Notes from my visit to the regional rescue service. They light, film and relay radio at incident scenes through the night. They want a tethered six-rotor drone that goes up once and stays up. Their own crews fly it and their own workshop mends it, so repairs have to be quick and done on site. Plan for 150 aircraft a year.

What it has to do:
- Hover at 100 m for 8 hours with 5 kg of payload and 2 kg of hanging tether.
- Carry two payloads at once, sharing the 5 kg. Each has a plate with four M4 screws on a 75 mm square and reaches down as much as 350 mm. They need one 50 V feed of 400 W.
- Run from their ground station: 400 V DC, 10 A at most, on a sealed M16 two-pole plug. The tether ends in a snap hook of 8 mm wire.
- Give twice its laden weight in thrust, for gusts.
- If the tether goes dead, fly on for at least 5 minutes and land.

Limits:
- Rotors turning, it stays inside a 1.8 m circle. Standing, it is no higher than 750 mm.
- No more than 14 kg without payload and tether.
- By hand and without tools, it must get small enough for a 900 mm door. No rotor may end up in the wrong place afterwards.
- Outdoors, in rain, from -20 to 60 °C.
- A snagged tether pulls 200 N, straight down or at 45 degrees. Laden landings reach 3 g.

Upkeep and safety:
- A motor is changed on site with hand tools and no soldering.
- The pilot can stop all rotors at any time, even when the flight control has failed.

The designer's answer:

**What 21 kg in the air asks for**

I size at the limits of the brief: 14 kg of aircraft and 7 kg of payload and tether make 21 kg, or 206 N, so each rotor carries 34 N in hover. A 602 mm propeller sweeps 0.285 m². The ideal power is 34.3 × √(34.3 / (2 × 1.2 × 0.285)) = 243 W a rotor. With about 0.55 for propeller, motor and controller together, six take 2.65 kW, or 2.8 kW in the thin air of a 60 °C day. The payload adds 0.4 kW. A tether converter of 3.5 kW covers that. With 180 W of loss it draws 3,680 / 400 = 9.2 A if the full 400 V arrives, inside the station's 10 A.

Twice the laden weight is 69 N a rotor and about 7.5 kW in all, which the tether can't give. So a backup battery lies on the same 50 V bus and supplies the peaks as well as the emergency landing. It has 12 cells and 10 Ah. Four fifths of its 444 Wh last 355 / 2,800 × 60 = 7.6 minutes.

**Six discs in a 1.8 m circle**

With all rotors in one plane and 20 mm between discs, the circle allows 586 mm propellers on motors 607 mm out. That fills the circle, and at 120 N of thrust it puts 49 N m on a joint 200 mm from the centre. I let neighbouring discs overlap instead. Three motors stand on their arms and three hang under them, 515 mm out. The discs overlap by 87 mm in plan and turn 124 mm apart in height. The swept circle is 1,632 mm and the joint sees 38 N m. The price is some lost lift in the overlap. Either layout needs blades of two hands, so that the torques cancel.

Apart from what must tell the two hands apart, all six drives use the same pieces, without gearing. Hover needs about 1.2 N m at 2,800 rpm by my estimate, against 1.5 N m rated. The 69 N case needs about 2.4 N m against a peak of 3.5. The shaft is 10 mm and runs in two sealed 6900 bearings. I size the structure for 120 N a rotor; the motor may stop a little short of that.

The blades are moulded in glass-filled nylon, since 900 of each hand a year justify two moulds. At 6,500 rpm a 41 g blade, centred 126 mm from the shaft, pulls 0.041 × 0.126 × 681² = 2.4 kN. So its eye is 28 mm wide and 10 thick round an aluminium bush, and a strap ties the two pivot screws together.

**Arms that come off, and only go back right**

Folding arms would pass the door too, but a broken one means opening the hub. I make the arms plug in. Each has a 7075 plug in a 7075 socket, drawn home by a sleeve with an M30 × 1.5 thread, and a five-pole connector inside. The stub bonded into the tube is the weakest section: 120 N × 310 mm / 544 mm³ = 68 MPa. The 25 × 22 carbon tube sees 32.4 N m / 614 mm³ = 53 MPa where the stub ends.

Two pins in each socket stop the arm from twisting, and a third stands at one of four angles. A wrong arm stops 22 mm out, while the thread takes only from 16 mm and the contacts from 7. The operator pays for this with four kinds of spare arm.

The arm's end is a pod milled from 6061. It is heat sink, controller housing and lower half of the tube clamp in one. The motor base closes it with an O-ring, and three bullet contacts mate as the motor is set down. Four screws through the pod free the motor. Its two guide posts enter other bosses on a hanging pod than on a standing one, so neither motor goes on the other's pod. The supply leads are soldered to the speed controller, so a dead controller means swapping the arm and mending it in the workshop.

**Hub, box and legs**

Two routed laminate plates, 3 and 2 mm thick, hold six milled seats 30 mm high. The power board lies between the plates and lifts out through a hatch under the avionics tray. The flight controller stands on dampers and the satellite receiver on a shelf above it. A vacuum-formed ASA lid covers them and lifts off with the arms in place.

The battery could sit under a higher lid, but then every change means four screws. I put it with the converter in a folded 1.21 mm aluminium box under the hub, behind a door that a finger opens. The door swings through the disc of a hanging rotor, so its switch keeps the motors from arming. The converter's fans draw 8 litres a second in past the battery and out through a duct in the rear wall. That air warms by 180 / (0.008 × 1.2 × 1,005) = 19 K, outside the battery's space.

The tether's eye sits under the centre, on a bar 30 × 3.42 mm across the floor. At 200 N the bar alone would see 7.2 N m / 45.6 mm³ = 158 MPa at its hole; 6061-T6 yields at about 275. The payload stations lie 85 mm before and behind the eye.

The legs must pass inside the hanging side rotor, whose tip comes to 214 mm from the centre, and still give a wide stance. They leave the hub 153 mm out and splay by 20.3 degrees to skids 702 mm apart. A 3 g landing at 21 kg puts 310 N on each leg. The leg tube bends with 310 N × 182 mm / 614 mm³ = 92 MPa at its socket. The skid tube is 16 × 12. On level ground 155 N on each foot sleeve, 152 mm from the tee's edge, over 275 mm³ gives 86 MPa. Coming down on the skids' tips is worse: 310 N × 237 mm / 275 mm³ = 267 MPa. Roll-wrapped carbon tube breaks from roughly 400 MPa on; the supplier has yet to be asked for his value. A 16 × 14 tube would see 442 there and could break.

**Leads and the stop**

Two power leads and a three-core signal lead run inside each tube, and each arm has a 60 A fuse on the power board. One core is a run line, fed through the relay of a stop receiver with its own radio link. A speed controller has gate supply only while that line is live, so the stop needs no software.

**Building and mending**

Seats and sockets go on the lower plate first. The upper plate, legs, power board and avionics follow, then converter, box and battery, then the arms, the cover and last the balanced propellers. A propeller goes on and off as one, with two M4 screws. They stand 26 mm apart on the standing rotors and 28 on the hanging ones, since on one pitch a propeller of the wrong hand would fit. As it is, each of its screws meets the bell 1 mm beside the thread, and has 0.25 mm of play. A single blade of either hand fits both yokes, so spare blades are supplied only as whole propellers.

**Check against the brief**

- Hover for 8 hours with 7 kg: the power balance holds only with a tether that stays below 6.2 Ω when warm. A hot day needs 3.2 kW, and at the 10 A limit below, 6.2 Ω leave just 4,000 − 180 − 10² × 6.2 = 3,200 W, with nothing to recharge the battery. To be tested, with the overlap's loss. In gusts above about 42 °C it is missed: without recharging, 67 Wh / (7,500 × 2.8 / 2.65 + 400 − 3,200) W × 3,600 = 47 s of full thrust in hot air bring the battery down to the 85 % that end the flight. It needs cells that still charge at 63 °C, yet to be found. In gusts in frost it is missed too: cells below 0 °C can't be charged either, so the same 85 % end the flight until the battery has its heater.
- Payload: met for room and power; how the box's thin floor bears deep payloads in a hard landing is to be tested. The box stands 424 mm over the ground, against 350 asked. The 50 V outlet gives 10 A against 8. It goes dark with the tether.
- Ground station: met by calculation, to be tested in hover. The aircraft draws up to 9.2 A at 400 V, but the voltage lost in 100 m of tether raises the current. 10 A leave 4,000 − 3,680 = 320 W for it, or 3.2 Ω, which takes 1.9 kg of copper. With a thinner tether full output would take more than 10 A, so the converter limits its input to that. At 6.2 Ω it still gives the 3,200 W of a hot day's hover, and the battery covers peaks. The hook is met, with an eye 16 mm wide.
- Thrust of twice the weight: met on paper with a warm battery, to be tested on a stand. In frost it is missed until the heater is in, since 7,500 + 400 − 3,500 = 4,400 W must come from the battery.
- Dead tether: missed in frost, where the battery needs a heater; its power and place are still to be worked out. With a warm battery it is met by calculation, 7.6 minutes from full. In air above about 42 °C charging stops, so a battery used for gusts isn't refilled. A gauge on the power board therefore counts its charge, and the flight controller is set to call the aircraft down at 85 %, with (377 − 89) / 2,800 × 60 = 6.2 minutes left.
- Size: met, 1,632 mm swept and 672 mm high.
- Mass: met by estimate, 11 kg. Fittings could bring it nearer 13; the first one is to be weighed.
- Door: met, 740 mm over the skids with the arms off. Turning the sleeves by hand after rain and grit is to be tested.
- Rotors in the right place: met. The keys stop a wrong arm, the screw pitch a wrong propeller and the guide posts a wrong motor. It rests on spare blades coming only as whole propellers.
- Weather: missed until the open boards are varnished, and then to be tested. Pods, joints and 400 V parts are sealed, but the cover is open below and the box is vented, so the other boards need varnish, which the model doesn't have yet. The battery at both temperature limits also needs a test.
- Snagged tether: the bar holds straight down by calculation; the box's hangers and the 45 degree pull, which the rear wall takes up to the hub, are to be tested. Pulled forward or back at 45 degrees, the tether would press on a deep payload, whose nearest screws lie 47.5 mm before or behind the eye. There it is missed: a guard or a lower eye has to be designed.
- Landing at 3 g: legs and skids hold by calculation when level; the box's floor is to be tested, as above. The skid tubes also hold by calculation when it comes down on their tips. Whether the tees, their pins and the leg tubes at their upper pin holes bear such a landing is to be worked out and tested, since it twists each leg with 310 N × 265 mm × sin 20.3° = 28.5 N m and bends it lengthwise with 310 N × 265 mm × cos 20.3° = 77 N m. So is a landing on one skid alone.
- Motor change: met. Standing and hanging motors carry their shim at opposite ends, so there are two kinds of spare, told apart by their guide posts.
- Stop: met by layout, to be tested. The battery has no contactor, so the bus stays live until it is unplugged and the tether is switched off.

The hanging side rotor's tips pass its leg at about 29 mm. Motors 500 mm out would leave only 15. A bent leg has to be replaced before flight.

The battery's heater, the cells that charge at 63 °C, the boards' varnish and the tether's guard or lower eye aren't in the model that follows. I can't release the aircraft before they all are.

design.py (build123d, millimetres) builds the pieces and their assembly, and ends with product, the parts list, where each made piece names the folder of its shop programs. Its other words: bodies: what moves as one, the first standing still; joins: how the copies of a body hold; joints: a tree, each at 0 in the pose drawn; after: joints that move first; holds_by: the pair that keeps a setting, or hand, or load; flexible: thin and springy; followers: pushed along until they touch; cables: drawn only; order: each copy with the way it comes from, and how far; show: about six seconds of the product at work; flexes: a piece that bends as the hinge; in_place: wound, tied or threaded where it sits; yearly: how many are made in a year; spec: the ratings, loads, sizes and flows of such a product; drives: what moves each axis; tools: tool points with their payload; balances: it walks, flies, swims or balances. Part 1 of 4:

FILE: design.py
"""Tethered utility hexacopter: three standing and three hanging rotors on plug-in arms."""
import functools
import math

from build123d import *


# Layout. Heights in the hub and on the arms count from the plane of the arm tubes.
ARM_Z = 572
MOTOR_RADIUS = 515
ARMS = range(6)  # arm 0 points along +x; even arms carry a standing motor, odd arms a hanging one
SIDE_ARMS, CORNER_ARMS = (0, 3), (1, 2, 4, 5)
TUBE_D, TUBE_BORE = 25, 22
M3_CLEAR, M4_CLEAR, M5_CLEAR, M6_CLEAR, M3_SINK, BOARD_HOLE = 3.4, 4.5, 5.5, 6.6, 6.9, 3.2
BREAK = 0.5  # lead-in chamfers

# Hub plates and seats
SEAT_H, LOWER_T, UPPER_T = 30, 3, 2
HUB_BOTTOM, HUB_TOP = -SEAT_H / 2 - LOWER_T, SEAT_H / 2 + UPPER_T
SIDE_SEAT_END, SIDE_SEAT_W, SIDE_SCREW_Y = 183, 46, 19
CORNER_SEAT_END, CORNER_SEAT_W, CORNER_SCREW_Y = 165, 38, 15
SEAT_BORE, SEAT_WALL, BULKHEAD, SEAT_WINDOW_R, SEAT_TAP_DEPTH = 25.03, 2, 10, 5, 7
LEG_SCREW_X = (140, 178)
PLATE_WAIST, PLATE_DIAGONAL, LOWER_REACH, UPPER_REACH, PLATE_CORNER_R = 108, 234, 184, 158, 4
BOX_POSTS, CONVERTER_POSTS, BOARD_POSTS, TRAY_POSTS = (165, 190), (56, 202), (110, 64), (144, 84)  # pitches in x and y
DAMPER_POSTS, SHELF_POSTS, BRACKET_SCREWS, END_POSTS = (60, 92), (92, 40), (32, 354), (88, 306)
BOARD_POST_H, DAMPER_H, SHELF_POST_H = 10, 10, 50
DECK, DECK_WINDOW = (72, 104, 6), (24, 56, 8)  # width, length, corner radius
SHELF, SHELF_WINDOW, SHELF_WINDOW_PITCH = (104, 52, 6), (14, 26, 5), 70
LOWER_WINDOW, PLUG_WINDOW, PLUG_WINDOW_AT = (64, 96, 12), (44, 30, 8), 94
HATCH_APOTHEM, HATCH_R, TRAY_CORNERS, TRAY_WINDOW = 68, 10, [(80, 46), (14, 84)], (42, 144, 16)
LEAD_WINDOW, LEAD_WINDOW_Y, LEG_RIB = (64, 30, 8), 128, 8
GUARD_L, GUARD_DEPTH, GUARD_WALL = 44, 4, 1.5

# Plug-in arm joint, along a side arm; on the corner arms it lies CORNER_SHIFT further out
CORNER_SHIFT = 27
SOCKET_START, SOCKET_MOUTH, SOCKET_BORE, SOCKET_BORE_END, SOCKET_WAY = 100, 200, 20, 140, 17
SLEEVE_THREAD, SLEEVE_PITCH = 30, 1.5  # M30 x 1.5
LOCK_X = SOCKET_START + BULKHEAD / 2
KEY_X, KEY_D, KEY_L, KEY_HEAD, KEY_HOLE, KEY_ACCESS = 163, 3, 4, (5.2, 1.8), 2.97, 6  # grooved pins ISO 8746
SIDE_KEYS = (90, -90)  # about the arm, from the top
CODE_KEY = {"A": 15, "B": -15, "C": 135, "D": -135}  # a third key tells the standing and hanging side arm, and the standing and hanging corner arms, apart
KIND = "ADCBCD"  # of each arm
PLUG_NOSE, PLUG_D, PLUG_BORE, PLUG_FILLET = 142, 19.95, 13, 0.8
KEY_SLOT_W, KEY_SLOT_END, KEY_SLOT_FLOOR, KEY_FLARE = 3.1, 165, 8.25, (6, 5)  # the flare's width and length
FLANGE_D, FLANGE_END, STUB_D, STUB_END, STUB_BORE = 28, 205, 21.8, 245, 18
TUBE_PIN_X, TUBE_HOLE = 239, 3.1
GLAND_D, GLAND_L = 22.35, 2.2  # in the socket's mouth, for an O-ring 19 x 1.5
SLEEVE_START, SLEEVE_END, SLEEVE_D, SLEEVE_LIP, SLEEVE_RELIEF = 184, 211, 34, 25.4, 5
LIP_GROOVE_X, LIP_GROOVE_D, LIP_GROOVE_W, CORD = 208, 27.4, 2, 1.5  # for an O-ring 25 x 1.5
CONTACT_Y, SIGNAL_Z, INSERT_D, INSERT_L, LUG_L = 3.6, 4.6, 14, 14, 2.5
RECEPTACLE_BACK, KEYWAY_W, KEYWAY_TOP = 128, 3, 9.5

# Pod, from the motor's axis: x outward, z towards the motor
POD_R, POD_BOTTOM, POD_TOP, POD_CHAMFER, POD_BLEND = 35.5, -16, 14, 2, 7
BOWL_R, BOWL_FLOOR, BOSS_R, BOSS_TOP, BOWL_BLEND = 33, -7, 4, 9.5, 3.5
BASE_SCREWS, BASE_SCREW_BORE = (52, 26), 7
SCREW_SEAL = (6.35, 3.05, 1.2)  # a bonded seal under the head of each motor screw
POST_D, POST_L, POST_STUD, POST_TAP_DEPTH, POST_HOLE = 4.5, 12, 5, 8, 5  # two guide posts under the motor
BREATHER_D, BREATHER_Z, MEMBRANE_D, MEMBRANE_T = 2, 4, 7, 0.3  # the room breathes through a membrane that lets no water in
CLAMP_START, CLAMP_END, CLAMP_W, CLAMP_GAP = -92, -40, 30, 0.6
LUG_W, LUG_END, LUG_H, CLAMP_SCREW_X, CLAMP_SCREW_Y = 43, -50, 6, (-86, -58), 18.2
CAP_TOP, CAP_CHAMFER, PIN_X = 15, 7, -68
FIN_PITCH, FIN_GAP, FIN_DEPTH, FIN_COUNT, SPINE_W = 4.4, 3.2, 7, 10, 9
CLAMP_FIN_COUNT, CLAMP_SPINE_W, NECK_GROOVE_COUNT, NECK_GROOVE_DEPTH, CHANNEL_Y = 13, 22, 9, 2, 19
BASE_SCREW_SEAT = POD_BOTTOM + FIN_DEPTH  # level with the fins' gaps, so that the counterbores drain
LEAD_HOLE_D, LEAD_HOLE_Z = 15, 1.5
CONTROLLER_SCREW_X, CONTROLLER_TAP_DEPTH, BOARD_T, CONTROLLER_R = 15, 5.5, 1.6, 32
PAD_T, PAD_HOLE, BOARD_LIFT = 1.2, 6.4, 1  # the board stands on two shims and squeezes the pad to their height
SUPPLY_PAD_X, SUPPLY_HOLE, SIGNAL_PLUG, LAMP_PLUG = -27.5, 3.2, (-13.4, -24.3), (13.2, -24.4)  # on the speed controller
RELIEF_W, RELIEF_DEPTH = 6.35, 1.5  # in the floor, under the soldered ends of the supply leads
LAMP_X, LAMP_Z, LAMP_W, LAMP_H, LAMP_DEPTH, LAMP_WALL, LAMP_DRAFT = 36, -2, 40, 26, 8, 1.5, 5
LAMP_SCREW_PITCH, LAMP_SCREW_SEAT, LAMP_SCREW_Z, LAMP_BOSS_R, LAMP_WELL_R = 26, 2, 3, 3.6, 2.5
LAMP_TAP_DEPTH, LAMP_LEAD, LAMP_LEAD_D = 5.5, (-6.5, 1), 4
LENS_W, LENS_H, LENS_Z, LENS_PROUD, LENS_RIM, LENS_T = 26, 8, -7, 1, 1, 1.2
LAMP_BOARD_SIZE, LAMP_BOARD_Z, LAMP_BOARD_T, LAMP_PAD_Y = (26, 11), -7, 1, 3.5

# Motor
BASE_D, BASE_WEB, BASE_TOP, BASE_RECESS_D, BASE_FLAT_D = 65.95, 12, 14.5, 50, 40
SEAL_Z, SEAL_W, SEAL_D, SEAL_CORD = 11.1, 1.3, 64.4, 1  # for an O-ring 63 x 1
TOWER_D, TOWER_STEP_D, TOWER_TOP, TOWER_WAIST = 31.95, 35, 36.5, 19.5
BEARING_BORE, BEARING_D, BEARING_W, BEARING_SEAT = 10, 22, 6, 21.99  # 6900 with two contact seals
BEARING_SHOULDER, BALL_D = 13.8, 3.2
STATOR_D, STATOR_BORE, STATOR_Z, STATOR_H, STATOR_SLOTS, COIL_HEAD = 62, 32, 18, 18, 24, 2.5
AIR_GAP, MAGNETS, MAGNET_W = 0.4, 28, 6
PHASE_R, PHASE_ANGLES, PHASE_HOLE = 25.5, (60, 90, 120), 5.8
BULLET_D, BULLET_ENTRY, PHASE_SOCKET, PHASE_SOCKET_HOLE = 3.5, 6, (4.8, 8), 3  # 3.5 mm bullet contacts
MOTOR_D, RING_BORE, RING_BOTTOM, RING_TOP = 69, 66.4, 15.5, 42
RING_LIP, RING_LEAD_IN = 65.4, 0.3  # the magnets stand on the lip
SHIM_T, BELL_HUB_D, BELL_UNDER, BELL_TOP, BELL_SPIGOT = 0.5, 13.4, 39.5, 47, 66.35
VENT_Z, VENT_W, VENT_R, FAN_R, FAN_TOP, VANES, VANE_W = 43, 1.5, 30.5, (17, 31.5), 45, 6, 4
SHAFT_D, SHAFT_HEAD_D, SHAFT_HEAD_H, SHAFT_TAP_DEPTH = 9.99, 13.95, 2.5, 9
BELL_BORE, SHAFT_SEAT_D = 10, 10.04  # a press fit that stays tight in a hot bell
SHAFT_FOOT = BASE_WEB - SHIM_T  # the retainer seats here, so that only a wave washer preloads the bearings
RETAINER_D, RETAINER_T = 13.4, 2.5

# Propeller, nominal 24 x 8 inch; the tips of the hanging side rotor pass its leg at 29 mm
HUB_SCREW_PITCH, PILOT_D = (26, 28), 14  # the pitches of standing and hanging rotors keep the wrong hand off
PIVOT_X, PIVOT_HOLE, PIVOT_D, PIVOT_SHOULDER, PIVOT_THREAD = 25, 6, 5.96, 18, 6  # a shoulder screw 6 f9
YOKE_T, YOKE_END_R, YOKE_EAR_R, YOKE_BLEND, STRAP_T, STRAP_SLOT = 9, 9, 5, 6, 3.2, (28, 8)
WASHER_T, DISC_H, DISC = 0.8, 0.55, (12.5, 6.2, 0.35)  # two disc springs back to back set the folding friction: 140 N, within a tenth over 0.2 mm either way
ROOT_R, ROOT_T, ROOT_END, ROOT_DRAFT = 14, 10, 15, 2
CORING_END, CORING_W, CORING_RIM, CORING_R, CORING_SKIN, CORING_SLOPE = 38, 20, 2, 1.5, 4.3, 7  # the root is cored from below
BUSH_D, BUSH_BORE, BUSH_GROOVE_D, BUSH_GROOVE_W = 17, 6.03, 16.2, 2  # the bore leaves room for its hard coat
GATE_W, GATE_H = 6, 4  # a pad on the heel, where the gate is cut off
BLADE_Z = BELL_TOP + YOKE_T + WASHER_T + ROOT_T / 2
STRAP_Z = BLADE_Z + ROOT_T / 2 + WASHER_T + 2 * DISC_H
PIVOT_SINK = BELL_TOP + YOKE_T - (STRAP_Z + STRAP_T - PIVOT_SHOULDER)  # the shoulder seats in the yoke
BLADE_LAG, BLADE_FOLD = 3, 112
BLADE_ROWS = [  # from the pivot, leading edge, trailing edge, thickness, pitch angle, how far it is an aerofoil
    (ROOT_END, ROOT_R, -ROOT_R, ROOT_T, 0, 0), (28, 14, -14.5, 7.4, 6, 0.45), (46, 16.5, -18.5, 5, 13, 0.92),
    (70, 20, -24, 4.2, 16, 1), (100, 21, -25.5, 3.9, 15, 1), (135, 21, -24, 3.4, 12, 1), (175, 19, -21, 2.9, 9.5, 1),
    (215, 15.5, -17.5, 2.4, 7.7, 1), (245, 11.5, -14.5, 2, 6.7, 1), (264, 7.5, -12.5, 1.7, 6.3, 1), (276, 3.5, -11.5, 1.4, 6, 1)]
BLADE_EDGE, BLADE_CAMBER = 0.8, 0.03

# Canopy
CANOPY_BOTTOM, CANOPY_WALL, CANOPY_DRAFT, SHOULDER, SEAM = -37, 1.6, 3, 8, 0.5  # the seam lies in the plane of the arms
CANOPY_NOSE, CANOPY_FACET, CANOPY_LOBE, CANOPY_WAIST = 191, 244, 135, 116  # the facets lie at x + y = CANOPY_FACET
LAP_INSET, LAP_H, JOGGLE_H = 1.9, 6, 1.3  # the skirts' lip stands inside the lid
LOBE_Y, WAIST_Y, CANOPY_CORNER_R, CANOPY_STATIONS = 70, 38, 28, 120
CANOPY_TOP, CROWN_R, DOME_ROLL, DOME_SLOPE, DOME_STRETCH = 100, 22, 34, 0.71, 4 / 3
NOTCH_W, NOTCH_TOP, NOTCH_R = SIDE_SEAT_W + 3, HUB_TOP + 1, 3.5
COLLAR_D, COLLAR_T, COLLAR_SPIGOT, COLLAR_NECK, COLLAR_BORE = 48, 4, 32, 4, 24.4
SHEET_T, BEND_R, CLINCH_HOLE, M4_CLINCH_HOLE = 1.21, 1.5, 4.2, 5.4
BRACKET_W, BRACKET_H, BRACKET_FOOT, TAPE_T, TAPE_H, TAPE_Z = 44, 40, 18, 3, 18, 16
STAY_W, STAY_H, STAY_FOOT, STAY_SCREW, STAY_Y = 14, 16, 37, 33, 88  # the screw lies STAY_SCREW inside the skirt

# Landing gear
SKID_X, SKID_LENGTH, SKID_D, SKID_BORE, FOOT_D, FOOT_START, END_CAP_T = 351, 530, 16, 12, 38, 96, 5
LEG_ANGLE = 20.3
LEG_DROP = ARM_Z + HUB_BOTTOM - FOOT_D / 2
LEG_TOP_X = SKID_X - LEG_DROP * math.tan(math.radians(LEG_ANGLE))
LEG_SPAN = LEG_DROP / math.cos(math.radians(LEG_ANGLE))
BARREL_R, BARREL_L, LEG_STOP, LEG_WAY, LEG_TAP_DEPTH = 15.5, 45, 8, 20, 9
WEDGE_END, WEDGE_DEPTH, LEG_LUG_W, LEG_LUG_U, LEG_SLIT, LEG_CLAMP = 29, 16, 14, -26, 1.5, (-20.5, 37)
TEE_LENGTH, TEE_HEIGHT, TEE_WALL, TEE_STOP, TEE_SLIT, TEE_WEB, TEE_PLAY = 56, 58, 3, 16, 1.2, 4, 0.05
TEE_SCREWS = [(20, 15), (-20, 15), (20, 48), (-20, 48)]
TEE_PIN_Y, TEE_BOSS_D, TEE_PIN_L, LEG_PIN_D, LEG_PIN_L, LEG_HOLE = 37, 11, 35, 4, 30, 4.1  # a flush spring pin at each end of a leg

# Box
BOX_W, BOX_L, BOX_H, BOX_FLANGE, BOX_FLANGE_L = 152, 290, 130, 15, 214
FLANGE_RELIEF, HINGE_RELIEF, HANGER_HOLE = 5, 6, 3.8
BOX_BOTTOM = HUB_BOTTOM - BOX_H
BOX_INNER = BOX_W / 2 - SHEET_T
DOOR_H, DOOR_GAP, DOOR_RETURN, DOOR_OPEN = 108, 0.3, 16, 235
HINGE_X, HINGE_Y = BOX_INNER, -BOX_L / 2 + SHEET_T
HINGE_Z, HINGE_H, KNUCKLE_R, KNUCKLE_BORE, HINGE_PIN_D, HINGE_CLEAR = (27, 81), 26, 3.5, 4.1, 4, 3.9  # heights from the box's underside
LEAF_L, LEAF_T, LEAF_SCREW_X, LEAF_SCREW_PITCH, HINGE_PIN_Z = 18, 3.5, 13, 17, (11, 107)
KEEPER_Y, KEEPER_Z, KEEPER_D, KEEPER_L, KEEPER_SLOT_W, KEEPER_PLAY = -135, 54, 4.5, 5, 5.7, 1.2
HOOK_L, HOOK_W, HOOK_T, HOOK_BEND_R, HOOK_HOLE, HOOK_SWING = 44, 14, 0.46, 2, 5.2, 6  # from its root to the keeper
HOOK_FOOT, HOOK_SCREW_X, HOOK_ARCH, HOOK_TOE, HOOK_LIP, HOOK_LIP_ANGLE, HOOK_PRELOAD = 22, (-17, -6), (8, 2), 49.5, 7, 35, 3
VENT_SLOT, VENT_PITCH, VENT_ROWS = (5, 30), 11, [(15, 100), (11, 42)]  # the intakes in each side wall: how many, and how high
SWITCH, SWITCH_NOSE, SWITCH_GAP, SWITCH_Z, SWITCH_SCREW_PITCH, SWITCH_TAP_DEPTH = (14, 24, 14), (7, 12), 3.2, 96, 12, 6  # the door's switch, on the left wall
PLUNGER_D, PLUNGER_L, PLUNGER_TRAVEL = 4, 11, (-0.2, 5.8)  # outward from where the latched door holds it
REAR_FLANGE, WALL_SCREW_Y, WALL_SCREW_Z, TAB_W, LINTEL_GAP = 16, 136, (12, 110), 28, 0.5
INLET_Y, INLET_Z, INLET_D, INLET_L, INLET_HOLE = 114, 40, 16, 14, 16.2  # the tether's inlet in the left wall, the payload's outlet in the right
STATION_Y, STATION_SCREWS = 85, (75, 75)  # a payload station before and one behind the tether's eye
BATTERY, BATTERY_SEAT, BATTERY_PLAY, HANDLE, STRAP_W, STRAP_WEB = (130, 175, 60), 10, 1, (76, 24, 10), 25, 1.5
GUIDE_T, GUIDE_LEDGE, GUIDE_NOSE, GUIDE_RAMP, GUIDE_FLARE, GUIDE_WINDOW = 2.5, 12, -124, 30, 5, (52, 48, 8)
GUIDE_SCREWS, GUIDE_BOSS_D, GUIDE_NUT_DEPTH, STOP_W, STOP_T = (140, 50), 12, 6.5, 20, 3
BATTERY_PAD, BATTERY_PAD_T, EYE_BAR, EYE_BAR_T = (18, 56, 4), 6, (144, 30, 4), 3.42
CONVERTER, BLOWER, BLOWER_X, BLOWER_DROP = (100, 188, 48), (38, 18, 28), 24, 27  # a fan's diameter, hub and depth
TUNNEL, TUNNEL_DROP, TUNNEL_FIN, TUNNEL_GAPS = (90, 16), 37, 1, 15  # the converter's closed fin tunnel
DUCT_WALL, DUCT_FLANGE_T, DUCT_SCREW_X, DUCT_EAR, DUCT_SEAL, DUCT_SQUEEZE, DUCT_CORNER_R = 1.5, 3, 55, 6, 3, 1, 1
EXHAUST_SLOT, EXHAUST_PITCH, EXHAUST_COUNT = (8, TUNNEL[1]), 10, 9
BUS_PLUG, BUS_DEPTH, BUS_POLE, PORT_DROP = (30, 14, 26), 12, 7, 16  # the converter's main socket, for a plug with 8 mm poles
XT60, XT_DEPTH, SIDE_PORT_X, TETHER_PLUG = (16, 8, 20), 8, 32, (12, 8, 20)  # its sockets for payload and tether
MAIN_PLUG, MAIN_DEPTH, MAIN_POLE, PLUG_GRIP = (34, 16, 32), 14, 7.5, 0.04  # the battery's plug
MAIN_SOCKET, MAIN_MOUTH_Z, MAIN_EARS, MAIN_SCREW_X, MAIN_BARRIER = (38, 20), -34, (60, 20, 5), 25, (2, 18, 6)  # and its socket in the lower plate
POWER_BOARD_APOTHEM, POWER_BOARD_Z = 62, -SEAT_H / 2 + BOARD_POST_H
INPUT_PADS, INPUT_HOLE, BATTERY_PAD_Y, BATTERY_HOLE, ARM_SIGNAL_Y = (6, 50), 4.4, -49, 6.5, 14  # on the power board
AVIONICS_PLUG, THROTTLE_PLUG, STOP_PLUG, STATUS_PLUG = (0, -29.5), (0, -37), (-8, 37), (4.4, 39)
TERMINAL_D, TERMINAL_H, LINK_PITCH, LINK_W, LINK_T, LINK_BARE = 9.5, 7, 80, 11, 2, 13  # two links join socket and board
LINK_Z = POWER_BOARD_Z + BOARD_T + TERMINAL_H
FLIGHT_CONTROLLER, RECEIVER, RADIO, RADIO_Y = (44, 84, 16), (50, 15), (46, 28, 12), -99

LOW = (Align.CENTER, Align.CENTER, Align.MIN)
HIGH = (Align.CENTER, Align.CENTER, Align.MAX)
OVER = Rot(180, 0, 0)


def sin(degrees):
    return math.sin(math.radians(degrees))


def cos(degrees):
    return math.cos(math.radians(degrees))


def tan(degrees):
    return math.tan(math.radians(degrees))


def four(pitch):
    """The corners of a centred rectangle."""
    return [(sx * pitch[0] / 2, sy * pitch[1] / 2) for sy in (-1, 1) for sx in (-1, 1)]


def polar(radius, angle):
    return radius * cos(angle), radius * sin(angle)


def on_arm(k, x, y=0):
    """A point beside arm k, in the hub's plan."""
    return x * cos(60 * k) - y * sin(60 * k), x * sin(60 * k) + y * cos(60 * k)


def whole(quarter):
    """An outline that is symmetric about both axes, from its first quadrant."""
    half = quarter + [(-x, y) for x, y in reversed(quarter)]
    return half + [(-x, -y) for x, y in half]


def turned(profile, axis=Axis.Z):
    """The solid of revolution through (radius, station) points, about Z or X."""
    with BuildPart() as part:
        with BuildSketch(Plane.XZ):
            with BuildLine():
                Polyline([p if axis == Axis.Z else p[::-1] for p in profile], close=True)
            make_face()
        revolve(axis=axis)
    return part.part


# ---------------------------------------------------------------- hub

SIDE_SEAT_SCREWS = [(LOCK_X, y) for y in (-SIDE_SCREW_Y, SIDE_SCREW_Y)]
LEG_SCREWS = [(x, y) for x in LEG_SCREW_X for y in (-SIDE_SCREW_Y, SIDE_SCREW_Y)]
CORNER_SEAT_SCREWS = [(x, y) for x in (LOCK_X + CORNER_SHIFT, CORNER_SEAT_END - BULKHEAD / 2) for y in (-CORNER_SCREW_Y, CORNER_SCREW_Y)]
SEAT_SCREWS = [on_arm(k, *p) for k in ARMS for p in (SIDE_SEAT_SCREWS if k in SIDE_ARMS else CORNER_SEAT_SCREWS)]
LONG_SCREWS = [on_arm(k, *p) for k in SIDE_ARMS for p in LEG_SCREWS]
SHIFT = [0 if k in SIDE_ARMS else CORNER_SHIFT for k in ARMS]
LOCK_SCREWS = [on_arm(k, LOCK_X + SHIFT[k]) for k in ARMS]
HUB_POSTS = four(BOX_POSTS) + four(CONVERTER_POSTS) + four(END_POSTS)
MAIN_SCREWS = [(x, -LEAD_WINDOW_Y) for x in (-MAIN_SCREW_X, MAIN_SCREW_X)]
BOARD_TERMINALS = [(x, BATTERY_PAD_Y) for x in (MAIN_POLE, -MAIN_POLE)]
SOCKET_TERMINALS = [(x, y - LINK_PITCH) for x, y in BOARD_TERMINALS]
SUNK_SCREWS = SEAT_SCREWS + four(BOARD_POSTS) + four(TRAY_POSTS)
STAYS = [Rot(0, 0, half) * place for half in (180, 0) for place in (  # y outward, from the skirt's face
    Pos(0, CANOPY_NOSE), *(Pos(side * CANOPY_LOBE, STAY_Y) * Rot(0, 0, -side * 90) for side in (-1, 1)))]
SKIRT_SCREWS = [tuple((place * Pos(0, -STAY_SCREW)).position)[:2] for place in STAYS]


def plate_outline(reach, front_window):
    with BuildSketch() as outline:
        Polygon(*whole([(SIDE_SEAT_END, SIDE_SEAT_W / 2), (PLATE_WAIST, SIDE_SEAT_W / 2), (PLATE_WAIST, PLATE_DIAGONAL - PLATE_WAIST),
                        (PLATE_DIAGONAL - reach, reach)]), align=None)
        fillet([v for v in outline.vertices() if abs(v.X) < SIDE_SEAT_END - 1], PLATE_CORNER_R)
        for y, window in ((LEAD_WINDOW_Y, LEAD_WINDOW), (-LEAD_WINDOW_Y, front_window)):
            with Locations((0, y)):
                RectangleRounded(*window, mode=Mode.SUBTRACT)
    return outline.sketch


def make_lower_plate():
    """Fingers reach the corner arms' plugs through the four slanted windows."""
    with BuildPart() as part:
        with BuildSketch():
            add(plate_outline(LOWER_REACH, (MAIN_SOCKET[0] + 1, MAIN_SOCKET[1] + 1, 3)))
            RectangleRounded(*LOWER_WINDOW, mode=Mode.SUBTRACT)
            with Locations([Rot(0, 0, 60 * k) * Pos(PLUG_WINDOW_AT, 0) for k in CORNER_ARMS]):
                RectangleRounded(*PLUG_WINDOW, mode=Mode.SUBTRACT)
        extrude(amount=LOWER_T)
        with Locations(LONG_SCREWS + HUB_POSTS + MAIN_SCREWS + four(BRACKET_SCREWS)):
            Hole(M3_CLEAR / 2)
        with Locations(SKIRT_SCREWS):
            Hole(CLINCH_HOLE / 2)
        with Locations(LOCK_SCREWS):
            Hole(M4_CLEAR / 2)
        with Locations([Pos(*p) * Rot(180, 0, 0) for p in SUNK_SCREWS]):
            CounterSinkHole(M3_CLEAR / 2, M3_SINK / 2, counter_sink_angle=90)
    return part.part


def make_upper_plate():
    """The power board lifts out through its hatch, once its plugs are drawn and its two links unscrewed."""
    with BuildPart() as part:
        with BuildSketch():
            add(plate_outline(UPPER_REACH, LEAD_WINDOW))
        extrude(amount=UPPER_T)
        with BuildSketch() as hatch:
            RegularPolygon(HATCH_APOTHEM, 6, major_radius=False, rotation=30)
            fillet(hatch.vertices(), HATCH_R)
        extrude(amount=UPPER_T, mode=Mode.SUBTRACT)
        with Locations(SEAT_SCREWS + LONG_SCREWS + HUB_POSTS + four(TRAY_POSTS)):
            Hole(M3_CLEAR / 2)
    return part.part


def make_tray():
    """Closes the hatch, and carries deck and antenna shelf."""
    with BuildPart() as part:
        with BuildSketch() as outline:
            Polygon(*whole(TRAY_CORNERS), align=None)
            fillet(outline.vertices(), HATCH_R)
            RectangleRounded(*TRAY_WINDOW, mode=Mode.SUBTRACT)
        extrude(amount=UPPER_T)
        with Locations(four(TRAY_POSTS) + four(DAMPER_POSTS) + four(SHELF_POSTS)):
            Hole(M3_CLEAR / 2)
    return part.part


def make_deck():
    with BuildPart() as part:
        with BuildSketch():
            RectangleRounded(*DECK)
            RectangleRounded(*DECK_WINDOW, mode=Mode.SUBTRACT)
        extrude(amount=UPPER_T)
        with Locations(four(DAMPER_POSTS)):
            Hole(M3_CLEAR / 2)
    return part.part


def make_antenna_shelf():
    with BuildPart() as part:
        with BuildSketch():
            RectangleRounded(*SHELF)
            with GridLocations(SHELF_WINDOW_PITCH, 0, 2, 1):
                RectangleRounded(*SHELF_WINDOW, mode=Mode.SUBTRACT)
        extrude(amount=UPPER_T)
        with Locations(four(SHELF_POSTS)):
            Hole(M3_CLEAR / 2)
    return part.part


def seat(start, end, width, windows, tapped, through=(), key=False):
    """A block between the hub plates, bored for an arm socket and opened between its bulkheads."""
    with BuildPart() as part:
        with Locations(((start + end) / 2, 0)):
            Box(end - start, width, SEAT_H)
        with BuildSketch():
            for a, b in windows:
                with Locations(((a + b) / 2, 0)):
                    RectangleRounded(b - a, width - 2 * SEAT_WALL, SEAT_WINDOW_R)
        extrude(amount=SEAT_H, both=True, mode=Mode.SUBTRACT)
        with Locations(Plane.YZ.offset(end)):
            CounterSinkHole(SEAT_BORE / 2, SEAT_BORE / 2 + BREAK, end - start, counter_sink_angle=90)
        with Locations([Pos(x, y) * turn * Pos(0, 0, SEAT_H / 2) for x, y in tapped for turn in (Location(), OVER)]):
            Hole(3 / 2, SEAT_TAP_DEPTH)
        if through:
            with Locations(through):
                Hole(M3_CLEAR / 2)
        with Locations((start + BULKHEAD / 2, 0, 0)):
            Cylinder(M4_CLEAR / 2, SEAT_H, align=HIGH, mode=Mode.SUBTRACT)
        if key:
            with Locations((KEY_X, 0, 0)):
                Cylinder(KEY_ACCESS / 2, width, rotation=(90, 0, 0), mode=Mode.SUBTRACT)
    return part.part


SIDE_WINDOWS = [(SOCKET_START + BULKHEAD, LEG_SCREW_X[0] - LEG_RIB / 2), (LEG_SCREW_X[0] + LEG_RIB / 2, SIDE_SEAT_END - BULKHEAD)]
CORNER_WINDOWS = [(SOCKET_START + CORNER_SHIFT + BULKHEAD, CORNER_SEAT_END - BULKHEAD)]


def make_side_seat():
    return seat(SOCKET_START, SIDE_SEAT_END, SIDE_SEAT_W, SIDE_WINDOWS, SIDE_SEAT_SCREWS, LEG_SCREWS, key=True)


def make_corner_seat():
    return seat(SOCKET_START + CORNER_SHIFT, CORNER_SEAT_END, CORNER_SEAT_W, CORNER_WINDOWS, CORNER_SEAT_SCREWS)


def make_power_board():
    with BuildPart() as part:
        with BuildSketch() as outline:
            RegularPolygon(POWER_BOARD_APOTHEM, 6, major_radius=False, rotation=30)
            fillet(outline.vertices(), 6)
        extrude(amount=BOARD_T)
        with Locations(four(BOARD_POSTS)):
            Hole(BOARD_HOLE / 2)
        with Locations(INPUT_PADS, (-INPUT_PADS[0], INPUT_PADS[1])):
            Hole(INPUT_HOLE / 2)
        with Locations(BOARD_TERMINALS):
            Hole(BATTERY_HOLE / 2)
    return part.part


# ---------------------------------------------------------------- canopy

FACET_R = CANOPY_FACET / (cos(60) + sin(60))  # where a corner arm's axis passes the skirt
FACET_SKEW = math.degrees(math.acos(cos(CANOPY_DRAFT) * cos(60 - 45)))


def dome_height(x, y, inset):
    """A flat crown that rolls over into an even slope."""
    out = max(math.hypot(x, y / DOME_STRETCH) - CROWN_R, 0)
    reach = math.hypot(out, DOME_ROLL)
    return CANOPY_TOP - DOME_SLOPE * (reach - DOME_ROLL) - inset * math.hypot(1, 0.9 * DOME_SLOPE * out / reach)


def canopy_meridian(point, inward, inset):
    """Stations up the skirt, round the shoulder and over the dome, from one point of the plan."""
    def skirt(z):
        return point + inward * (inset + z * tan(CANOPY_DRAFT)) + Vector(0, 0, z)

    def dome(p):
        return Vector(p.X, p.Y, dome_height(p.X, p.Y, inset))

    corner = skirt(0)
    for _ in range(4):
        corner = skirt(dome(corner).Z)
    low, high = skirt(corner.Z - SHOULDER + inset / 2), dome(corner + inward * 0.8 * (SHOULDER - inset / 2))
    crown = high * (CROWN_R / math.hypot(high.X, high.Y / DOME_STRETCH))
    return ([skirt(CANOPY_BOTTOM), low], [low * (1 - t) ** 2 + corner * 2 * t * (1 - t) + high * t * t for t in (0, 1 / 3, 2 / 3, 1)],
            [dome(high + (crown - high) * (i / 6)) for i in range(7)])


@functools.cache
def canopy_stations():
    """Points round the waisted plan, each with its inward direction."""
    with BuildSketch() as plan:
        Polygon(*whole([(CANOPY_WAIST, WAIST_Y), (CANOPY_LOBE, LOBE_Y), (CANOPY_LOBE, CANOPY_FACET - CANOPY_LOBE),
                        (CANOPY_FACET - CANOPY_NOSE, CANOPY_NOSE)]), align=None)
        fillet(plan.vertices(), CANOPY_CORNER_R)
    line = plan.face().outer_wire()
    start = line.param_at_point((0, CANOPY_NOSE, 0))
    points = [(line @ t, Vector(0, 0, 1).cross(line % t)) for t in ((start + i / CANOPY_STATIONS) % 1 for i in range(CANOPY_STATIONS))]
    return [(p, n if n.dot(p) < 0 else -n) for p, n in points]


def canopy_ring(points):
    return Wire([Edge.make_spline(list(points), periodic=True, parameters=list(range(CANOPY_STATIONS + 1)))])


@functools.cache
def canopy_skin(inset):
    """The lofted faces of wall, shoulder and dome, and their lower rim; with an inset, those of the inside."""
    meridians = [canopy_meridian(p, n, inset) for p, n in canopy_stations()]
    bands = [[canopy_ring(ring) for ring in zip(*band)] for band in zip(*meridians)]
    return [Shell.make_loft(band).face() for band in bands] + [Face(bands[-1][-1])], bands[0][0]


def skirt_skin(inside, bottom=CANOPY_BOTTOM, top=LAP_H):
    """The faces of the skirts' wall, joggle and lip, outside or inside, and their lower and upper rim."""
    wall = CANOPY_WALL if inside else 0
    step = -SEAM / 2 - 0.55 * wall
    rows = [(wall, bottom), (wall, step - JOGGLE_H), (wall + LAP_INSET, step), (wall + LAP_INSET, top)]
    rings = [canopy_ring(p + n * (inset + z * tan(CANOPY_DRAFT)) + Vector(0, 0, z) for p, n in canopy_stations()) for inset, z in rows]
    return [Shell.make_loft(pair).face() for pair in zip(rings, rings[1:])], rings[0], rings[-1]


COLLAR_SEATS = [Rot(0, 0, 60 * k) * Pos(FACET_R, 0, 0) * Location(Plane.YZ) for k in CORNER_ARMS]


def make_canopy():
    """The lid. Four screws from below free it, and it lifts off with the arms in place."""
    (outside, rim), (inside, inner_rim) = canopy_skin(0), canopy_skin(CANOPY_WALL)
    with BuildPart() as part:
        add(Solid(Shell([*outside, *inside, Face(rim, [inner_rim])])), clean=False)
        with BuildSketch(Plane.YZ):
            with Locations((0, NOTCH_TOP)):
                RectangleRounded(NOTCH_W, CANOPY_TOP, NOTCH_R, align=(Align.CENTER, Align.MAX))
        extrude(amount=CANOPY_LOBE + 10, both=True, mode=Mode.SUBTRACT)
        with Locations(COLLAR_SEATS):
            Cylinder(COLLAR_SPIGOT / 2, 20, mode=Mode.SUBTRACT)
        split(bisect_by=Plane.XY.offset(SEAM / 2), keep=Keep.TOP)
    return part.part


def make_skirt():
    """Its joggled lip holds the lid's edge in line, and the rain runs off over it."""
    (outside, low, high), (inside, inner_low, inner_high) = skirt_skin(False), skirt_skin(True)
    with BuildPart() as part:
        add(Solid(Shell([*outside, *inside, Face(low, [inner_low]), Face(high, [inner_high])])), clean=False)
        with Locations((0, NOTCH_W / 2, 0)):
            Box(4 * CANOPY_LOBE, CANOPY_NOSE, CANOPY_TOP, align=(Align.CENTER, Align.MIN, Align.CENTER), mode=Mode.INTERSECT)
        with BuildSketch(*COLLAR_SEATS[:2]):
            with Locations((0, LAP_H)):
                SlotCenterToCenter(2 * LAP_H, COLLAR_SPIGOT, rotation=90)
        extrude(amount=12, both=True, mode=Mode.SUBTRACT)
    return part.part


def make_collar():
    """A grommet along z whose flange lies askew, flat on the skirt."""
    with BuildPart() as part:
        Cylinder(COLLAR_D / 2, COLLAR_T, align=LOW, rotation=(0, FACET_SKEW, 0))
        fillet(part.edges().filter_by(GeomType.CIRCLE).sort_by(lambda e: e.arc_center.Z)[-1], COLLAR_T - 1)
        Cylinder(COLLAR_SPIGOT / 2, 24)
        for side, height in ((Keep.TOP, -COLLAR_NECK), (Keep.BOTTOM, COLLAR_T + 2)):
            split(bisect_by=Plane.XY.rotated((0, FACET_SKEW, 0)).offset(height), keep=side)
        Hole(COLLAR_BORE / 2)
    return part.part


BRACKET_HEEL = CANOPY_NOSE - CANOPY_WALL - TAPE_T / cos(CANOPY_DRAFT) + SEAT_H / 2 * tan(CANOPY_DRAFT)
BRACKET_CORNER = BRACKET_HEEL - SHEET_T / 2 / cos(CANOPY_DRAFT) - SHEET_T / 2 * tan(CANOPY_DRAFT)  # of the sheet's middle
STAY_Z = HUB_BOTTOM - SHEET_T / 2
STAY_CORNER = -CANOPY_WALL - STAY_Z * tan(CANOPY_DRAFT) - SHEET_T / 2 / cos(CANOPY_DRAFT)


def bent(points, thickness=SHEET_T, radius=BEND_R):
    """The section of a folded sheet, from the corners of its middle line."""
    with BuildSketch() as section:
        with BuildLine() as line:
            FilletPolyline(points, radius=radius + thickness / 2)
            offset(line.wire(), thickness / 2, side=Side.BOTH, kind=Kind.INTERSECTION)
        make_face()
        for end, before in ((points[0], points[1]), (points[-1], points[-2])):
            with Locations(Pos(*end) * Rot(0, 0, math.degrees(math.atan2(end[1] - before[1], end[0] - before[0])))):
                Rectangle(thickness, thickness * 1.2, align=(Align.MIN, Align.CENTER), mode=Mode.SUBTRACT)
    return section.sketch


def make_canopy_bracket():
    """Taped inside the lid's nose and tail; it passes the skirt, and its foot lies on the lower plate."""
    with BuildPart() as part:
        with BuildSketch(Plane.YZ):
            add(bent([(BRACKET_CORNER - BRACKET_FOOT, SHEET_T / 2), (BRACKET_CORNER, SHEET_T / 2),
                      (BRACKET_CORNER - BRACKET_H * sin(CANOPY_DRAFT), SHEET_T / 2 + BRACKET_H * cos(CANOPY_DRAFT))]))
        extrude(amount=BRACKET_W / 2, both=True)
        with Locations(four(BRACKET_SCREWS)[2:]):
            Hole(CLINCH_HOLE / 2)
    return part.part


def make_skirt_stay():
    """Bonded inside a skirt; its foot lies under the lower plate."""
    with BuildPart() as part:
        with BuildSketch(Plane.YZ):
            add(bent([(STAY_CORNER - STAY_FOOT, STAY_Z), (STAY_CORNER, STAY_Z), (STAY_CORNER + STAY_H * sin(CANOPY_DRAFT), STAY_Z - STAY_H * cos(CANOPY_DRAFT))]))
        extrude(amount=STAY_W / 2, both=True)
        with Locations((0, -STAY_SCREW, HUB_BOTTOM)):
            Hole(HANGER_HOLE / 2)
    return part.part


# ---------------------------------------------------------------- arm joint

def keys(kind):
    return [*SIDE_KEYS, CODE_KEY[kind]]


def make_arm_socket(kind):
    """A wrong or misturned arm stops on the keys 22 mm out, before the sleeve's thread or a contact can take."""
    tube, thread, bore, way, gland = TUBE_D / 2, SLEEVE_THREAD / 2, SOCKET_BORE / 2, SOCKET_WAY / 2, GLAND_D / 2
    with BuildPart() as part:
        add(turned([(way, SOCKET_START), (tube - BREAK, SOCKET_START), (tube, SOCKET_START + BREAK), (tube, SIDE_SEAT_END),
                    (thread - 1, SIDE_SEAT_END), (thread, SIDE_SEAT_END + 1), (thread, SOCKET_MOUTH - 1), (thread - 1, SOCKET_MOUTH),
                    (gland + BREAK, SOCKET_MOUTH), (gland, SOCKET_MOUTH - BREAK), (gland, SOCKET_MOUTH - GLAND_L), (bore + BREAK, SOCKET_MOUTH - GLAND_L),
                    (bore, SOCKET_MOUTH - GLAND_L - BREAK), (bore, SOCKET_BORE_END), (way, SOCKET_BORE_END)], Axis.X))
        with Locations((SOCKET_START, 0, 0)):
            Box(SOCKET_BORE_END - SOCKET_START, KEYWAY_TOP, KEYWAY_W, align=(Align.MIN, Align.MIN, Align.CENTER), mode=Mode.SUBTRACT)
        with Locations([Rot(angle, 0, 0) * Pos(KEY_X, 0, 0) for angle in keys(kind)]):
            Cylinder(KEY_HOLE / 2, TUBE_D, align=LOW, mode=Mode.SUBTRACT)
        with Locations((LOCK_X, 0, 0)):
            Cylinder(4 / 2, TUBE_D, align=HIGH, mode=Mode.SUBTRACT)
    return part.part


@functools.cache
def key_slot_plan():
    """Flared at the nose, and drawn on past it."""
    mouth, slot, waist = KEY_FLARE[0] / 2, KEY_SLOT_W / 2, PLUG_NOSE + KEY_FLARE[1]
    side = [(PLUG_NOSE - KEY_SLOT_W, mouth), (PLUG_NOSE, mouth), (waist, slot), (KEY_SLOT_END, slot)]
    with BuildSketch() as plan:
        Polygon(*[(x, -y) for x, y in side], *side[::-1], align=None)
        with Locations((KEY_SLOT_END, 0)):
            Circle(slot)
    return plan.sketch


def make_arm_plug(kind):
    """Uncut where it is bent most: 38 N m make 59 MPa at the flange. The notch in its nose clocks the connector."""
    spigot, flange, stub, way = PLUG_D / 2, FLANGE_D / 2, STUB_D / 2, PLUG_BORE / 2
    with BuildPart() as part:
        add(turned([(INSERT_D / 2 + BREAK / 2, PLUG_NOSE), (spigot - BREAK, PLUG_NOSE), (spigot, PLUG_NOSE + BREAK), (spigot, SOCKET_MOUTH),
                    (flange, SOCKET_MOUTH), (flange, FLANGE_END), (stub, FLANGE_END), (stub, STUB_END - BREAK), (stub - BREAK, STUB_END),
                    (STUB_BORE / 2, STUB_END), (STUB_BORE / 2, FLANGE_END), (way, FLANGE_END), (way, PLUG_NOSE + INSERT_L),
                    (INSERT_D / 2, PLUG_NOSE + INSERT_L), (INSERT_D / 2, PLUG_NOSE + BREAK / 2)], Axis.X))
        fillet(part.edges().filter_by(GeomType.CIRCLE).filter_by_position(Axis.X, SOCKET_MOUTH, SOCKET_MOUTH).sort_by(SortBy.RADIUS)[0], PLUG_FILLET)
        with BuildSketch(*[Rot(angle, 0, 0) * Pos(0, 0, KEY_SLOT_FLOOR) for angle in keys(kind)]):
            add(key_slot_plan())
        extrude(amount=KEY_L, mode=Mode.SUBTRACT)
        with BuildSketch(Plane.XZ):
            with Locations((PLUG_NOSE, 0)):
                SlotCenterToCenter(2 * LUG_L, KEY_SLOT_W)
        extrude(amount=-PLUG_D, mode=Mode.SUBTRACT)
        with Locations([Rot(angle, 0, 0) * Pos(TUBE_PIN_X, 0, 0) for angle in SIDE_KEYS]):
            Cylinder(KEY_HOLE / 2, TUBE_D, align=LOW, mode=Mode.SUBTRACT)
    return part.part


def make_sleeve():
    """The O-ring in its lip drags on the tube, so that it can't shake loose, and keeps the rain out."""
    outer, thread, lip, relief = SLEEVE_D / 2, SLEEVE_THREAD / 2, SLEEVE_LIP / 2, FLANGE_END - SLEEVE_RELIEF
    with BuildPart() as part:
        add(turned([(thread + 0.2, SLEEVE_START), (outer - BREAK, SLEEVE_START), (outer, SLEEVE_START + BREAK), (outer, SLEEVE_END - 1), (outer - 1, SLEEVE_END),
                    (lip, SLEEVE_END), (lip, FLANGE_END), (thread + 0.2, FLANGE_END), (thread + 0.2, relief), (thread, relief), (thread, SLEEVE_START + 0.2)], Axis.X))
        with Locations(Plane.YZ.offset(LIP_GROOVE_X)):
            Cylinder(LIP_GROOVE_D / 2, LIP_GROOVE_W, mode=Mode.SUBTRACT)
    return part.part


# ---------------------------------------------------------------- pod

CLAMP_SCREWS = [(x, y) for x in CLAMP_SCREW_X for y in (-CLAMP_SCREW_Y, CLAMP_SCREW_Y)]
FIN_X = [(i - (FIN_COUNT - 1) / 2) * FIN_PITCH for i in range(FIN_COUNT)]
DRAIN_X = FIN_X[-1] + FIN_PITCH  # one more gap at each end runs from the counterbores to the flanks
CLAMP_FINS = [-DRAIN_X - (i + 2) * FIN_PITCH for i in reversed(range(CLAMP_FIN_COUNT))]
NECK_GROOVES = [-DRAIN_X - i * FIN_PITCH for i in reversed(range(NECK_GROOVE_COUNT))]
FIN_ROWS = [(FIN_X, SPINE_W, FIN_DEPTH), ([-DRAIN_X, DRAIN_X], BASE_SCREWS[1], FIN_DEPTH), (CLAMP_FINS, CLAMP_SPINE_W, FIN_DEPTH), (NECK_GROOVES, SPINE_W, NECK_GROOVE_DEPTH)]
PLAIN_SCREWS = [four(BASE_SCREWS)[:2], four(BASE_SCREWS)[0::2]]  # of a standing and a hanging motor
POSTS = [four(BASE_SCREWS)[2:], four(BASE_SCREWS)[1::2]]  # neither pair fits the other's holes, however it is turned
CONTROLLER_SCREWS = [(-CONTROLLER_SCREW_X, 0), (CONTROLLER_SCREW_X, 0)]
LAMP_SCREWS = [(y, LAMP_SCREW_Z) for y in (-LAMP_SCREW_PITCH / 2, LAMP_SCREW_PITCH / 2)]
PHASE_LEADS = [polar(PHASE_R, angle) for angle in PHASE_ANGLES]
CONTROLLER_TOP = BOWL_FLOOR + BOARD_LIFT + BOARD_T

@functools.cache
def pod_plan():
    with BuildSketch() as plan:
        Circle(POD_R)
        with Locations((CLAMP_START / 2, 0)):
            Rectangle(-CLAMP_START, CLAMP_W)
        with Locations((LAMP_X / 2, 0)):
            Rectangle(LAMP_X, LAMP_W)
        fillet([v for v in plan.vertices() if abs(math.hypot(v.X, v.Y) - POD_R) < 0.01 and v.X < 0 and abs(v.Y) > 1], POD_BLEND)
        fillet([v for v in plan.vertices() if abs(abs(v.Y) - LAMP_W / 2) < 0.01 and 0 < v.X < LAMP_X - 1], POD_BLEND)
    return plan.sketch


@functools.cache
def lug_plan():
    """The clamp's screw lugs, which run out into its flanks."""
    with BuildSketch() as plan:
        with Locations(((CLAMP_START + LUG_END) / 2, 0)):
            Rectangle(LUG_END - CLAMP_START, LUG_W)
        with Locations(((CLAMP_START + CLAMP_END) / 2, 0)):
            Rectangle(CLAMP_END - CLAMP_START, CLAMP_W)
        fillet([v for v in plan.vertices() if abs(v.Y) > CLAMP_W / 2 + 1], 3)
        fillet([v for v in plan.vertices() if abs(v.X - LUG_END) < 0.01 and abs(v.Y) < CLAMP_W / 2 + 0.01], 3.4)
    return plan.sketch


@functools.cache
def bowl_plan(radius=BOWL_R, boss=BOSS_R):
    """The controller's room, between the four screw bosses."""
    with BuildSketch() as plan:
        Circle(radius)
        for x, y in four(BASE_SCREWS):
            with Locations(Pos(x * 1.2, y * 1.2) * Rot(0, 0, math.degrees(math.atan2(y, x)))):
                SlotCenterToCenter(0.4 * math.hypot(x, y), 2 * boss, mode=Mode.SUBTRACT)
        offset(amount=-BOWL_BLEND)
        offset(amount=BOWL_BLEND)
    return plan.sketch


def make_pod(hand):
    """Heat sink, controller housing and lower half of the tube clamp in one. The motor's posts enter two of its bosses 6 mm before the contacts meet;
    a motor that is turned wrong, or is of the other hand, stands on a plain boss, with its pins 14 mm over the board."""
    with BuildPart() as part:
        with BuildSketch(Plane.XY.offset(POD_BOTTOM)):
            add(pod_plan())
        extrude(amount=POD_TOP - POD_BOTTOM)
        chamfer([e for e in part.faces().sort_by(Axis.Z)[0].edges() if CLAMP_START + 1 < e.center().X < LAMP_X - 1], POD_CHAMFER)
        with BuildSketch():
            add(lug_plan())
        extrude(amount=-LUG_H)
        with Locations((CLAMP_END, 0, 0)):
            Box(-CLAMP_START, 2 * POD_R, 2 * POD_TOP, align=(Align.MAX, Align.CENTER, Align.MIN), mode=Mode.SUBTRACT)
        with Locations(Plane.YZ.offset(CLAMP_START)):
            Cylinder(TUBE_D / 2, CLAMP_END - CLAMP_START, align=LOW, mode=Mode.SUBTRACT)
            with Locations((0, LEAD_HOLE_Z)):
                Cylinder(LEAD_HOLE_D / 2, -CLAMP_START - BOWL_R + 9, align=LOW, mode=Mode.SUBTRACT)
        with BuildSketch(Plane.XY.offset(POD_TOP)):
            add(bowl_plan())
        extrude(amount=BOWL_FLOOR - POD_TOP, mode=Mode.SUBTRACT)
        with BuildSketch(Plane.XY.offset(BOWL_FLOOR)):
            with Locations((SUPPLY_PAD_X, 0)):
                SlotCenterToCenter(2 * CONTACT_Y, RELIEF_W, rotation=90)
        extrude(amount=-RELIEF_DEPTH, mode=Mode.SUBTRACT)
        with Locations((0, 0, POD_TOP)):
            Hole(BOWL_R, POD_TOP - BOSS_TOP)
        chamfer(part.faces().sort_by(Axis.Z)[-1].inner_wires()[0].edges(), BREAK)
        for stations, spine, depth in FIN_ROWS:
            with BuildSketch(Plane.XY.offset(POD_BOTTOM)):
                with Locations([(x, side * (spine / 2 + 20)) for x in stations for side in (-1, 1)]):
                    SlotOverall(40, FIN_GAP, rotation=90)
            extrude(amount=depth, mode=Mode.SUBTRACT)
        with BuildSketch(Plane.XY.offset(POD_BOTTOM)):
            with Locations((0, CHANNEL_Y), (0, -CHANNEL_Y)):
                Rectangle(FIN_X[-1] - FIN_X[0], FIN_GAP)
        extrude(amount=FIN_DEPTH, mode=Mode.SUBTRACT)
        with Locations([Pos(x, y, POD_BOTTOM) * Rot(180, 0, 0) for x, y in four(BASE_SCREWS)]):
            CounterBoreHole(M3_CLEAR / 2, BASE_SCREW_BORE / 2, BASE_SCREW_SEAT - POD_BOTTOM)
        with Locations([(x, y, BOSS_TOP) for x, y in POSTS[hand]]):
            CounterSinkHole(POST_HOLE / 2, POST_HOLE / 2 + BREAK, POST_L + BREAK, counter_sink_angle=118)
        with Locations(Plane.XZ.offset(POD_R)):
            with Locations((0, BREATHER_Z)):
                Hole(BREATHER_D / 2, POD_R - BOWL_R + 1)
        with Locations(CLAMP_SCREWS):
            Hole(M3_CLEAR / 2)
        with Locations((PIN_X, 0, 0)):
            Hole(3 / 2)
        with Locations([(x, y, BOWL_FLOOR) for x, y in CONTROLLER_SCREWS]):
            Hole(3 / 2, CONTROLLER_TAP_DEPTH)
        with Locations(Plane.YZ.offset(LAMP_X)):
            with Locations(LAMP_SCREWS):
                Hole(2.5 / 2, LAMP_TAP_DEPTH)
            with Locations(LAMP_LEAD):
                Hole(LAMP_LEAD_D / 2, LAMP_X - BOWL_R + 3)
    return part.part


def make_clamp_cap():
    start, end = CLAMP_START, CLAMP_END - BREAK
    with BuildPart() as part:
        with BuildSketch(Plane.XY.offset(CLAMP_GAP)):
            add(lug_plan())
        extrude(amount=LUG_H)
        with Locations(((start + end) / 2, 0, CLAMP_GAP)):
            Box(end - start, CLAMP_W, CAP_TOP - CLAMP_GAP, align=LOW)
        chamfer(part.faces().sort_by(Axis.Z)[-1].edges().filter_by(Axis.X), CAP_CHAMFER)
        split(bisect_by=Plane.YZ.offset(end), keep=Keep.BOTTOM)
        with Locations(Plane.YZ.offset(end)):
            Hole(TUBE_D / 2, end - start)
        with Locations(*CLAMP_SCREWS, (PIN_X, 0)):
            Hole(3 / 2)
    return part.part


def controller_blank(thickness, hole):
    with BuildPart() as part:
        with BuildSketch():
            add(bowl_plan(CONTROLLER_R, BOSS_R + BOWL_R - CONTROLLER_R))
        extrude(amount=thickness)
        with Locations(CONTROLLER_SCREWS):
            Hole(hole / 2)
    return part.part


def make_controller_board():
    with BuildPart() as part:
        add(controller_blank(BOARD_T, BOARD_HOLE))
        with Locations(PHASE_LEADS):
            Hole(PHASE_SOCKET_HOLE / 2)
        with Locations((SUPPLY_PAD_X, CONTACT_Y), (SUPPLY_PAD_X, -CONTACT_Y)):
            Hole(SUPPLY_HOLE / 2)
    return part.part


def make_thermal_pad():
    return controller_blank(PAD_T, PAD_HOLE)


# The lamp's pieces stand on the pod's flat: x across the arm, y towards the motor, z outward.

def lamp_body(inset=0.0):
    with BuildPart() as part:
        with BuildSketch():
            with Locations((0, LAMP_Z)):
                RectangleRounded(LAMP_W - 2 * inset, LAMP_H - 2 * inset, 4 - inset)
        extrude(amount=LAMP_DEPTH - inset, taper=LAMP_DRAFT)
        fillet(part.faces().sort_by(Axis.Z)[-1].edges(), 2 - inset)
    return part.part


def lamp_room():
    with BuildPart() as part:
        add(lamp_body(LAMP_WALL))
        with Locations(LAMP_SCREWS):
            Cone(LAMP_BOSS_R, LAMP_BOSS_R + 0.2, LAMP_DEPTH, align=LOW, mode=Mode.SUBTRACT)
    return part.part


def make_lamp_housing():
    with BuildPart() as part:
        add(lamp_body())
        add(lamp_room(), mode=Mode.SUBTRACT)
        with BuildSketch(Plane.XY.offset(LAMP_DEPTH - LAMP_WALL)):
            with Locations((0, LENS_Z)):
                RectangleRounded(LENS_W + 0.4, LENS_H + 0.4, 1.7)
        extrude(amount=LAMP_WALL, mode=Mode.SUBTRACT)
        with Locations([(x, y, LAMP_SCREW_SEAT) for x, y in LAMP_SCREWS]):
            Cone(LAMP_WELL_R, LAMP_WELL_R + 0.2, LAMP_DEPTH - LAMP_SCREW_SEAT, align=LOW, mode=Mode.SUBTRACT)
            Hole(2.9 / 2)
    return part.part


def lens_room():
    with BuildPart() as part:
        with BuildSketch(Plane.XY.offset(-LENS_T)):
            RectangleRounded(LENS_W - 2 * LENS_T, LENS_H - 2 * LENS_T, 0.8)
        extrude(amount=LAMP_WALL + LENS_PROUD, taper=3)
        fillet(part.faces().sort_by(Axis.Z)[-1].edges(), 0.4)
    return part.part


def make_lens():
    with BuildPart() as part:
        with BuildSketch():
            RectangleRounded(LENS_W + 2 * LENS_RIM, LENS_H + 2 * LENS_RIM, 2.5)
        extrude(amount=-LENS_T)
        with BuildSketch():
            RectangleRounded(LENS_W, LENS_H, 1.5)
        extrude(amount=LAMP_WALL + LENS_PROUD, taper=3)
        fillet(part.faces().sort_by(Axis.Z)[-1].edges(), 0.8)
        add(lens_room(), mode=Mode.SUBTRACT)
    return part.part


def make_lamp_board():
    with BuildPart() as part:
        with BuildSketch():
            RectangleRounded(*LAMP_BOARD_SIZE, 1)
        extrude(amount=LAMP_BOARD_T)
    return part.part


# ---------------------------------------------------------------- motor

BEARING_Z = (BASE_WEB, TOWER_TOP - BEARING_W)
BELL_FOOT = TOWER_TOP + SHIM_T
# Each motor's end float is gauged with the thinnest shim in and the wave washer out, and the shim is chosen that leaves the washer 0.5 to 0.55 of room.
THRUST_SIDE = (SHAFT_FOOT, TOWER_TOP)  # of a standing and a hanging motor: the shim lies here, and the wave washer at the other end
HUB_SCREWS = [[(0, -pitch / 2), (0, pitch / 2)] for pitch in HUB_SCREW_PITCH]  # of a standing and a hanging rotor


def make_motor_base():
    """The sealed lid of the controller's room, and the tower that carries stator and bearings."""
    seat, waist, tower, rim = BEARING_SEAT / 2, TOWER_WAIST / 2, TOWER_D / 2, BASE_D / 2
    with BuildPart() as part:
        add(turned([(BASE_RECESS_D / 2, BOSS_TOP), (rim - BREAK, BOSS_TOP), (rim, BOSS_TOP + BREAK), (rim, SEAL_Z), (SEAL_D / 2, SEAL_Z),
                    (SEAL_D / 2, SEAL_Z + SEAL_W), (rim, SEAL_Z + SEAL_W), (rim, BASE_TOP), (TOWER_STEP_D / 2, BASE_TOP),
                    (TOWER_STEP_D / 2, STATOR_Z), (tower, STATOR_Z), (tower, TOWER_TOP - BREAK), (tower - BREAK, TOWER_TOP),
                    (seat + BREAK, TOWER_TOP), (seat, TOWER_TOP - BREAK), (seat, BEARING_Z[1]), (waist, BEARING_Z[1]), (waist, BASE_WEB + BEARING_W),
                    (seat, BASE_WEB + BEARING_W), (seat, BASE_WEB + BREAK), (seat + BREAK, BASE_WEB), (BASE_FLAT_D / 2, BASE_WEB)]))
        with Locations(four(BASE_SCREWS)):
            Hole(3 / 2)
        with Locations(PHASE_LEADS):
            Hole(PHASE_HOLE / 2)
    return part.part


@functools.cache
def fan_plan():
    with BuildSketch() as plan:
        Circle(FAN_R[1])
        Circle(FAN_R[0], mode=Mode.SUBTRACT)
        with PolarLocations(FAN_R[1], VANES):
            Rectangle(2 * FAN_R[1], VANE_W, mode=Mode.SUBTRACT)
        fillet(plan.vertices(), 3.5)
    return plan.sketch


def make_bell(hand):
    """Its pockets open into the groove round the rim, and throw the stator's warm air out there. The finished rotor is balanced with epoxy putty in them"""
    bore, hub, spigot, rim = BELL_BORE / 2, BELL_HUB_D / 2, BELL_SPIGOT / 2, MOTOR_D / 2
    with BuildPart() as part:
        add(turned([(bore, BELL_FOOT), (hub, BELL_FOOT), (hub, BELL_UNDER), (spigot - BREAK, BELL_UNDER), (spigot, BELL_UNDER + BREAK), (spigot, RING_TOP),
                    (rim, RING_TOP), (rim, VENT_Z), (VENT_R, VENT_Z), (VENT_R, VENT_Z + VENT_W), (rim, VENT_Z + VENT_W), (rim, BELL_TOP - 1),
                    (rim - 2, BELL_TOP), (bore + BREAK, BELL_TOP), (bore, BELL_TOP - BREAK)]))
        with BuildSketch(Plane.XY.rotated((0, 0, 180 / VANES)).offset(BELL_UNDER)):  # two vanes stand behind the hub screws
            add(fan_plan())
        extrude(amount=FAN_TOP - BELL_UNDER, mode=Mode.SUBTRACT)
        with Locations(HUB_SCREWS[hand]):
            Hole(4 / 2)
    return part.part
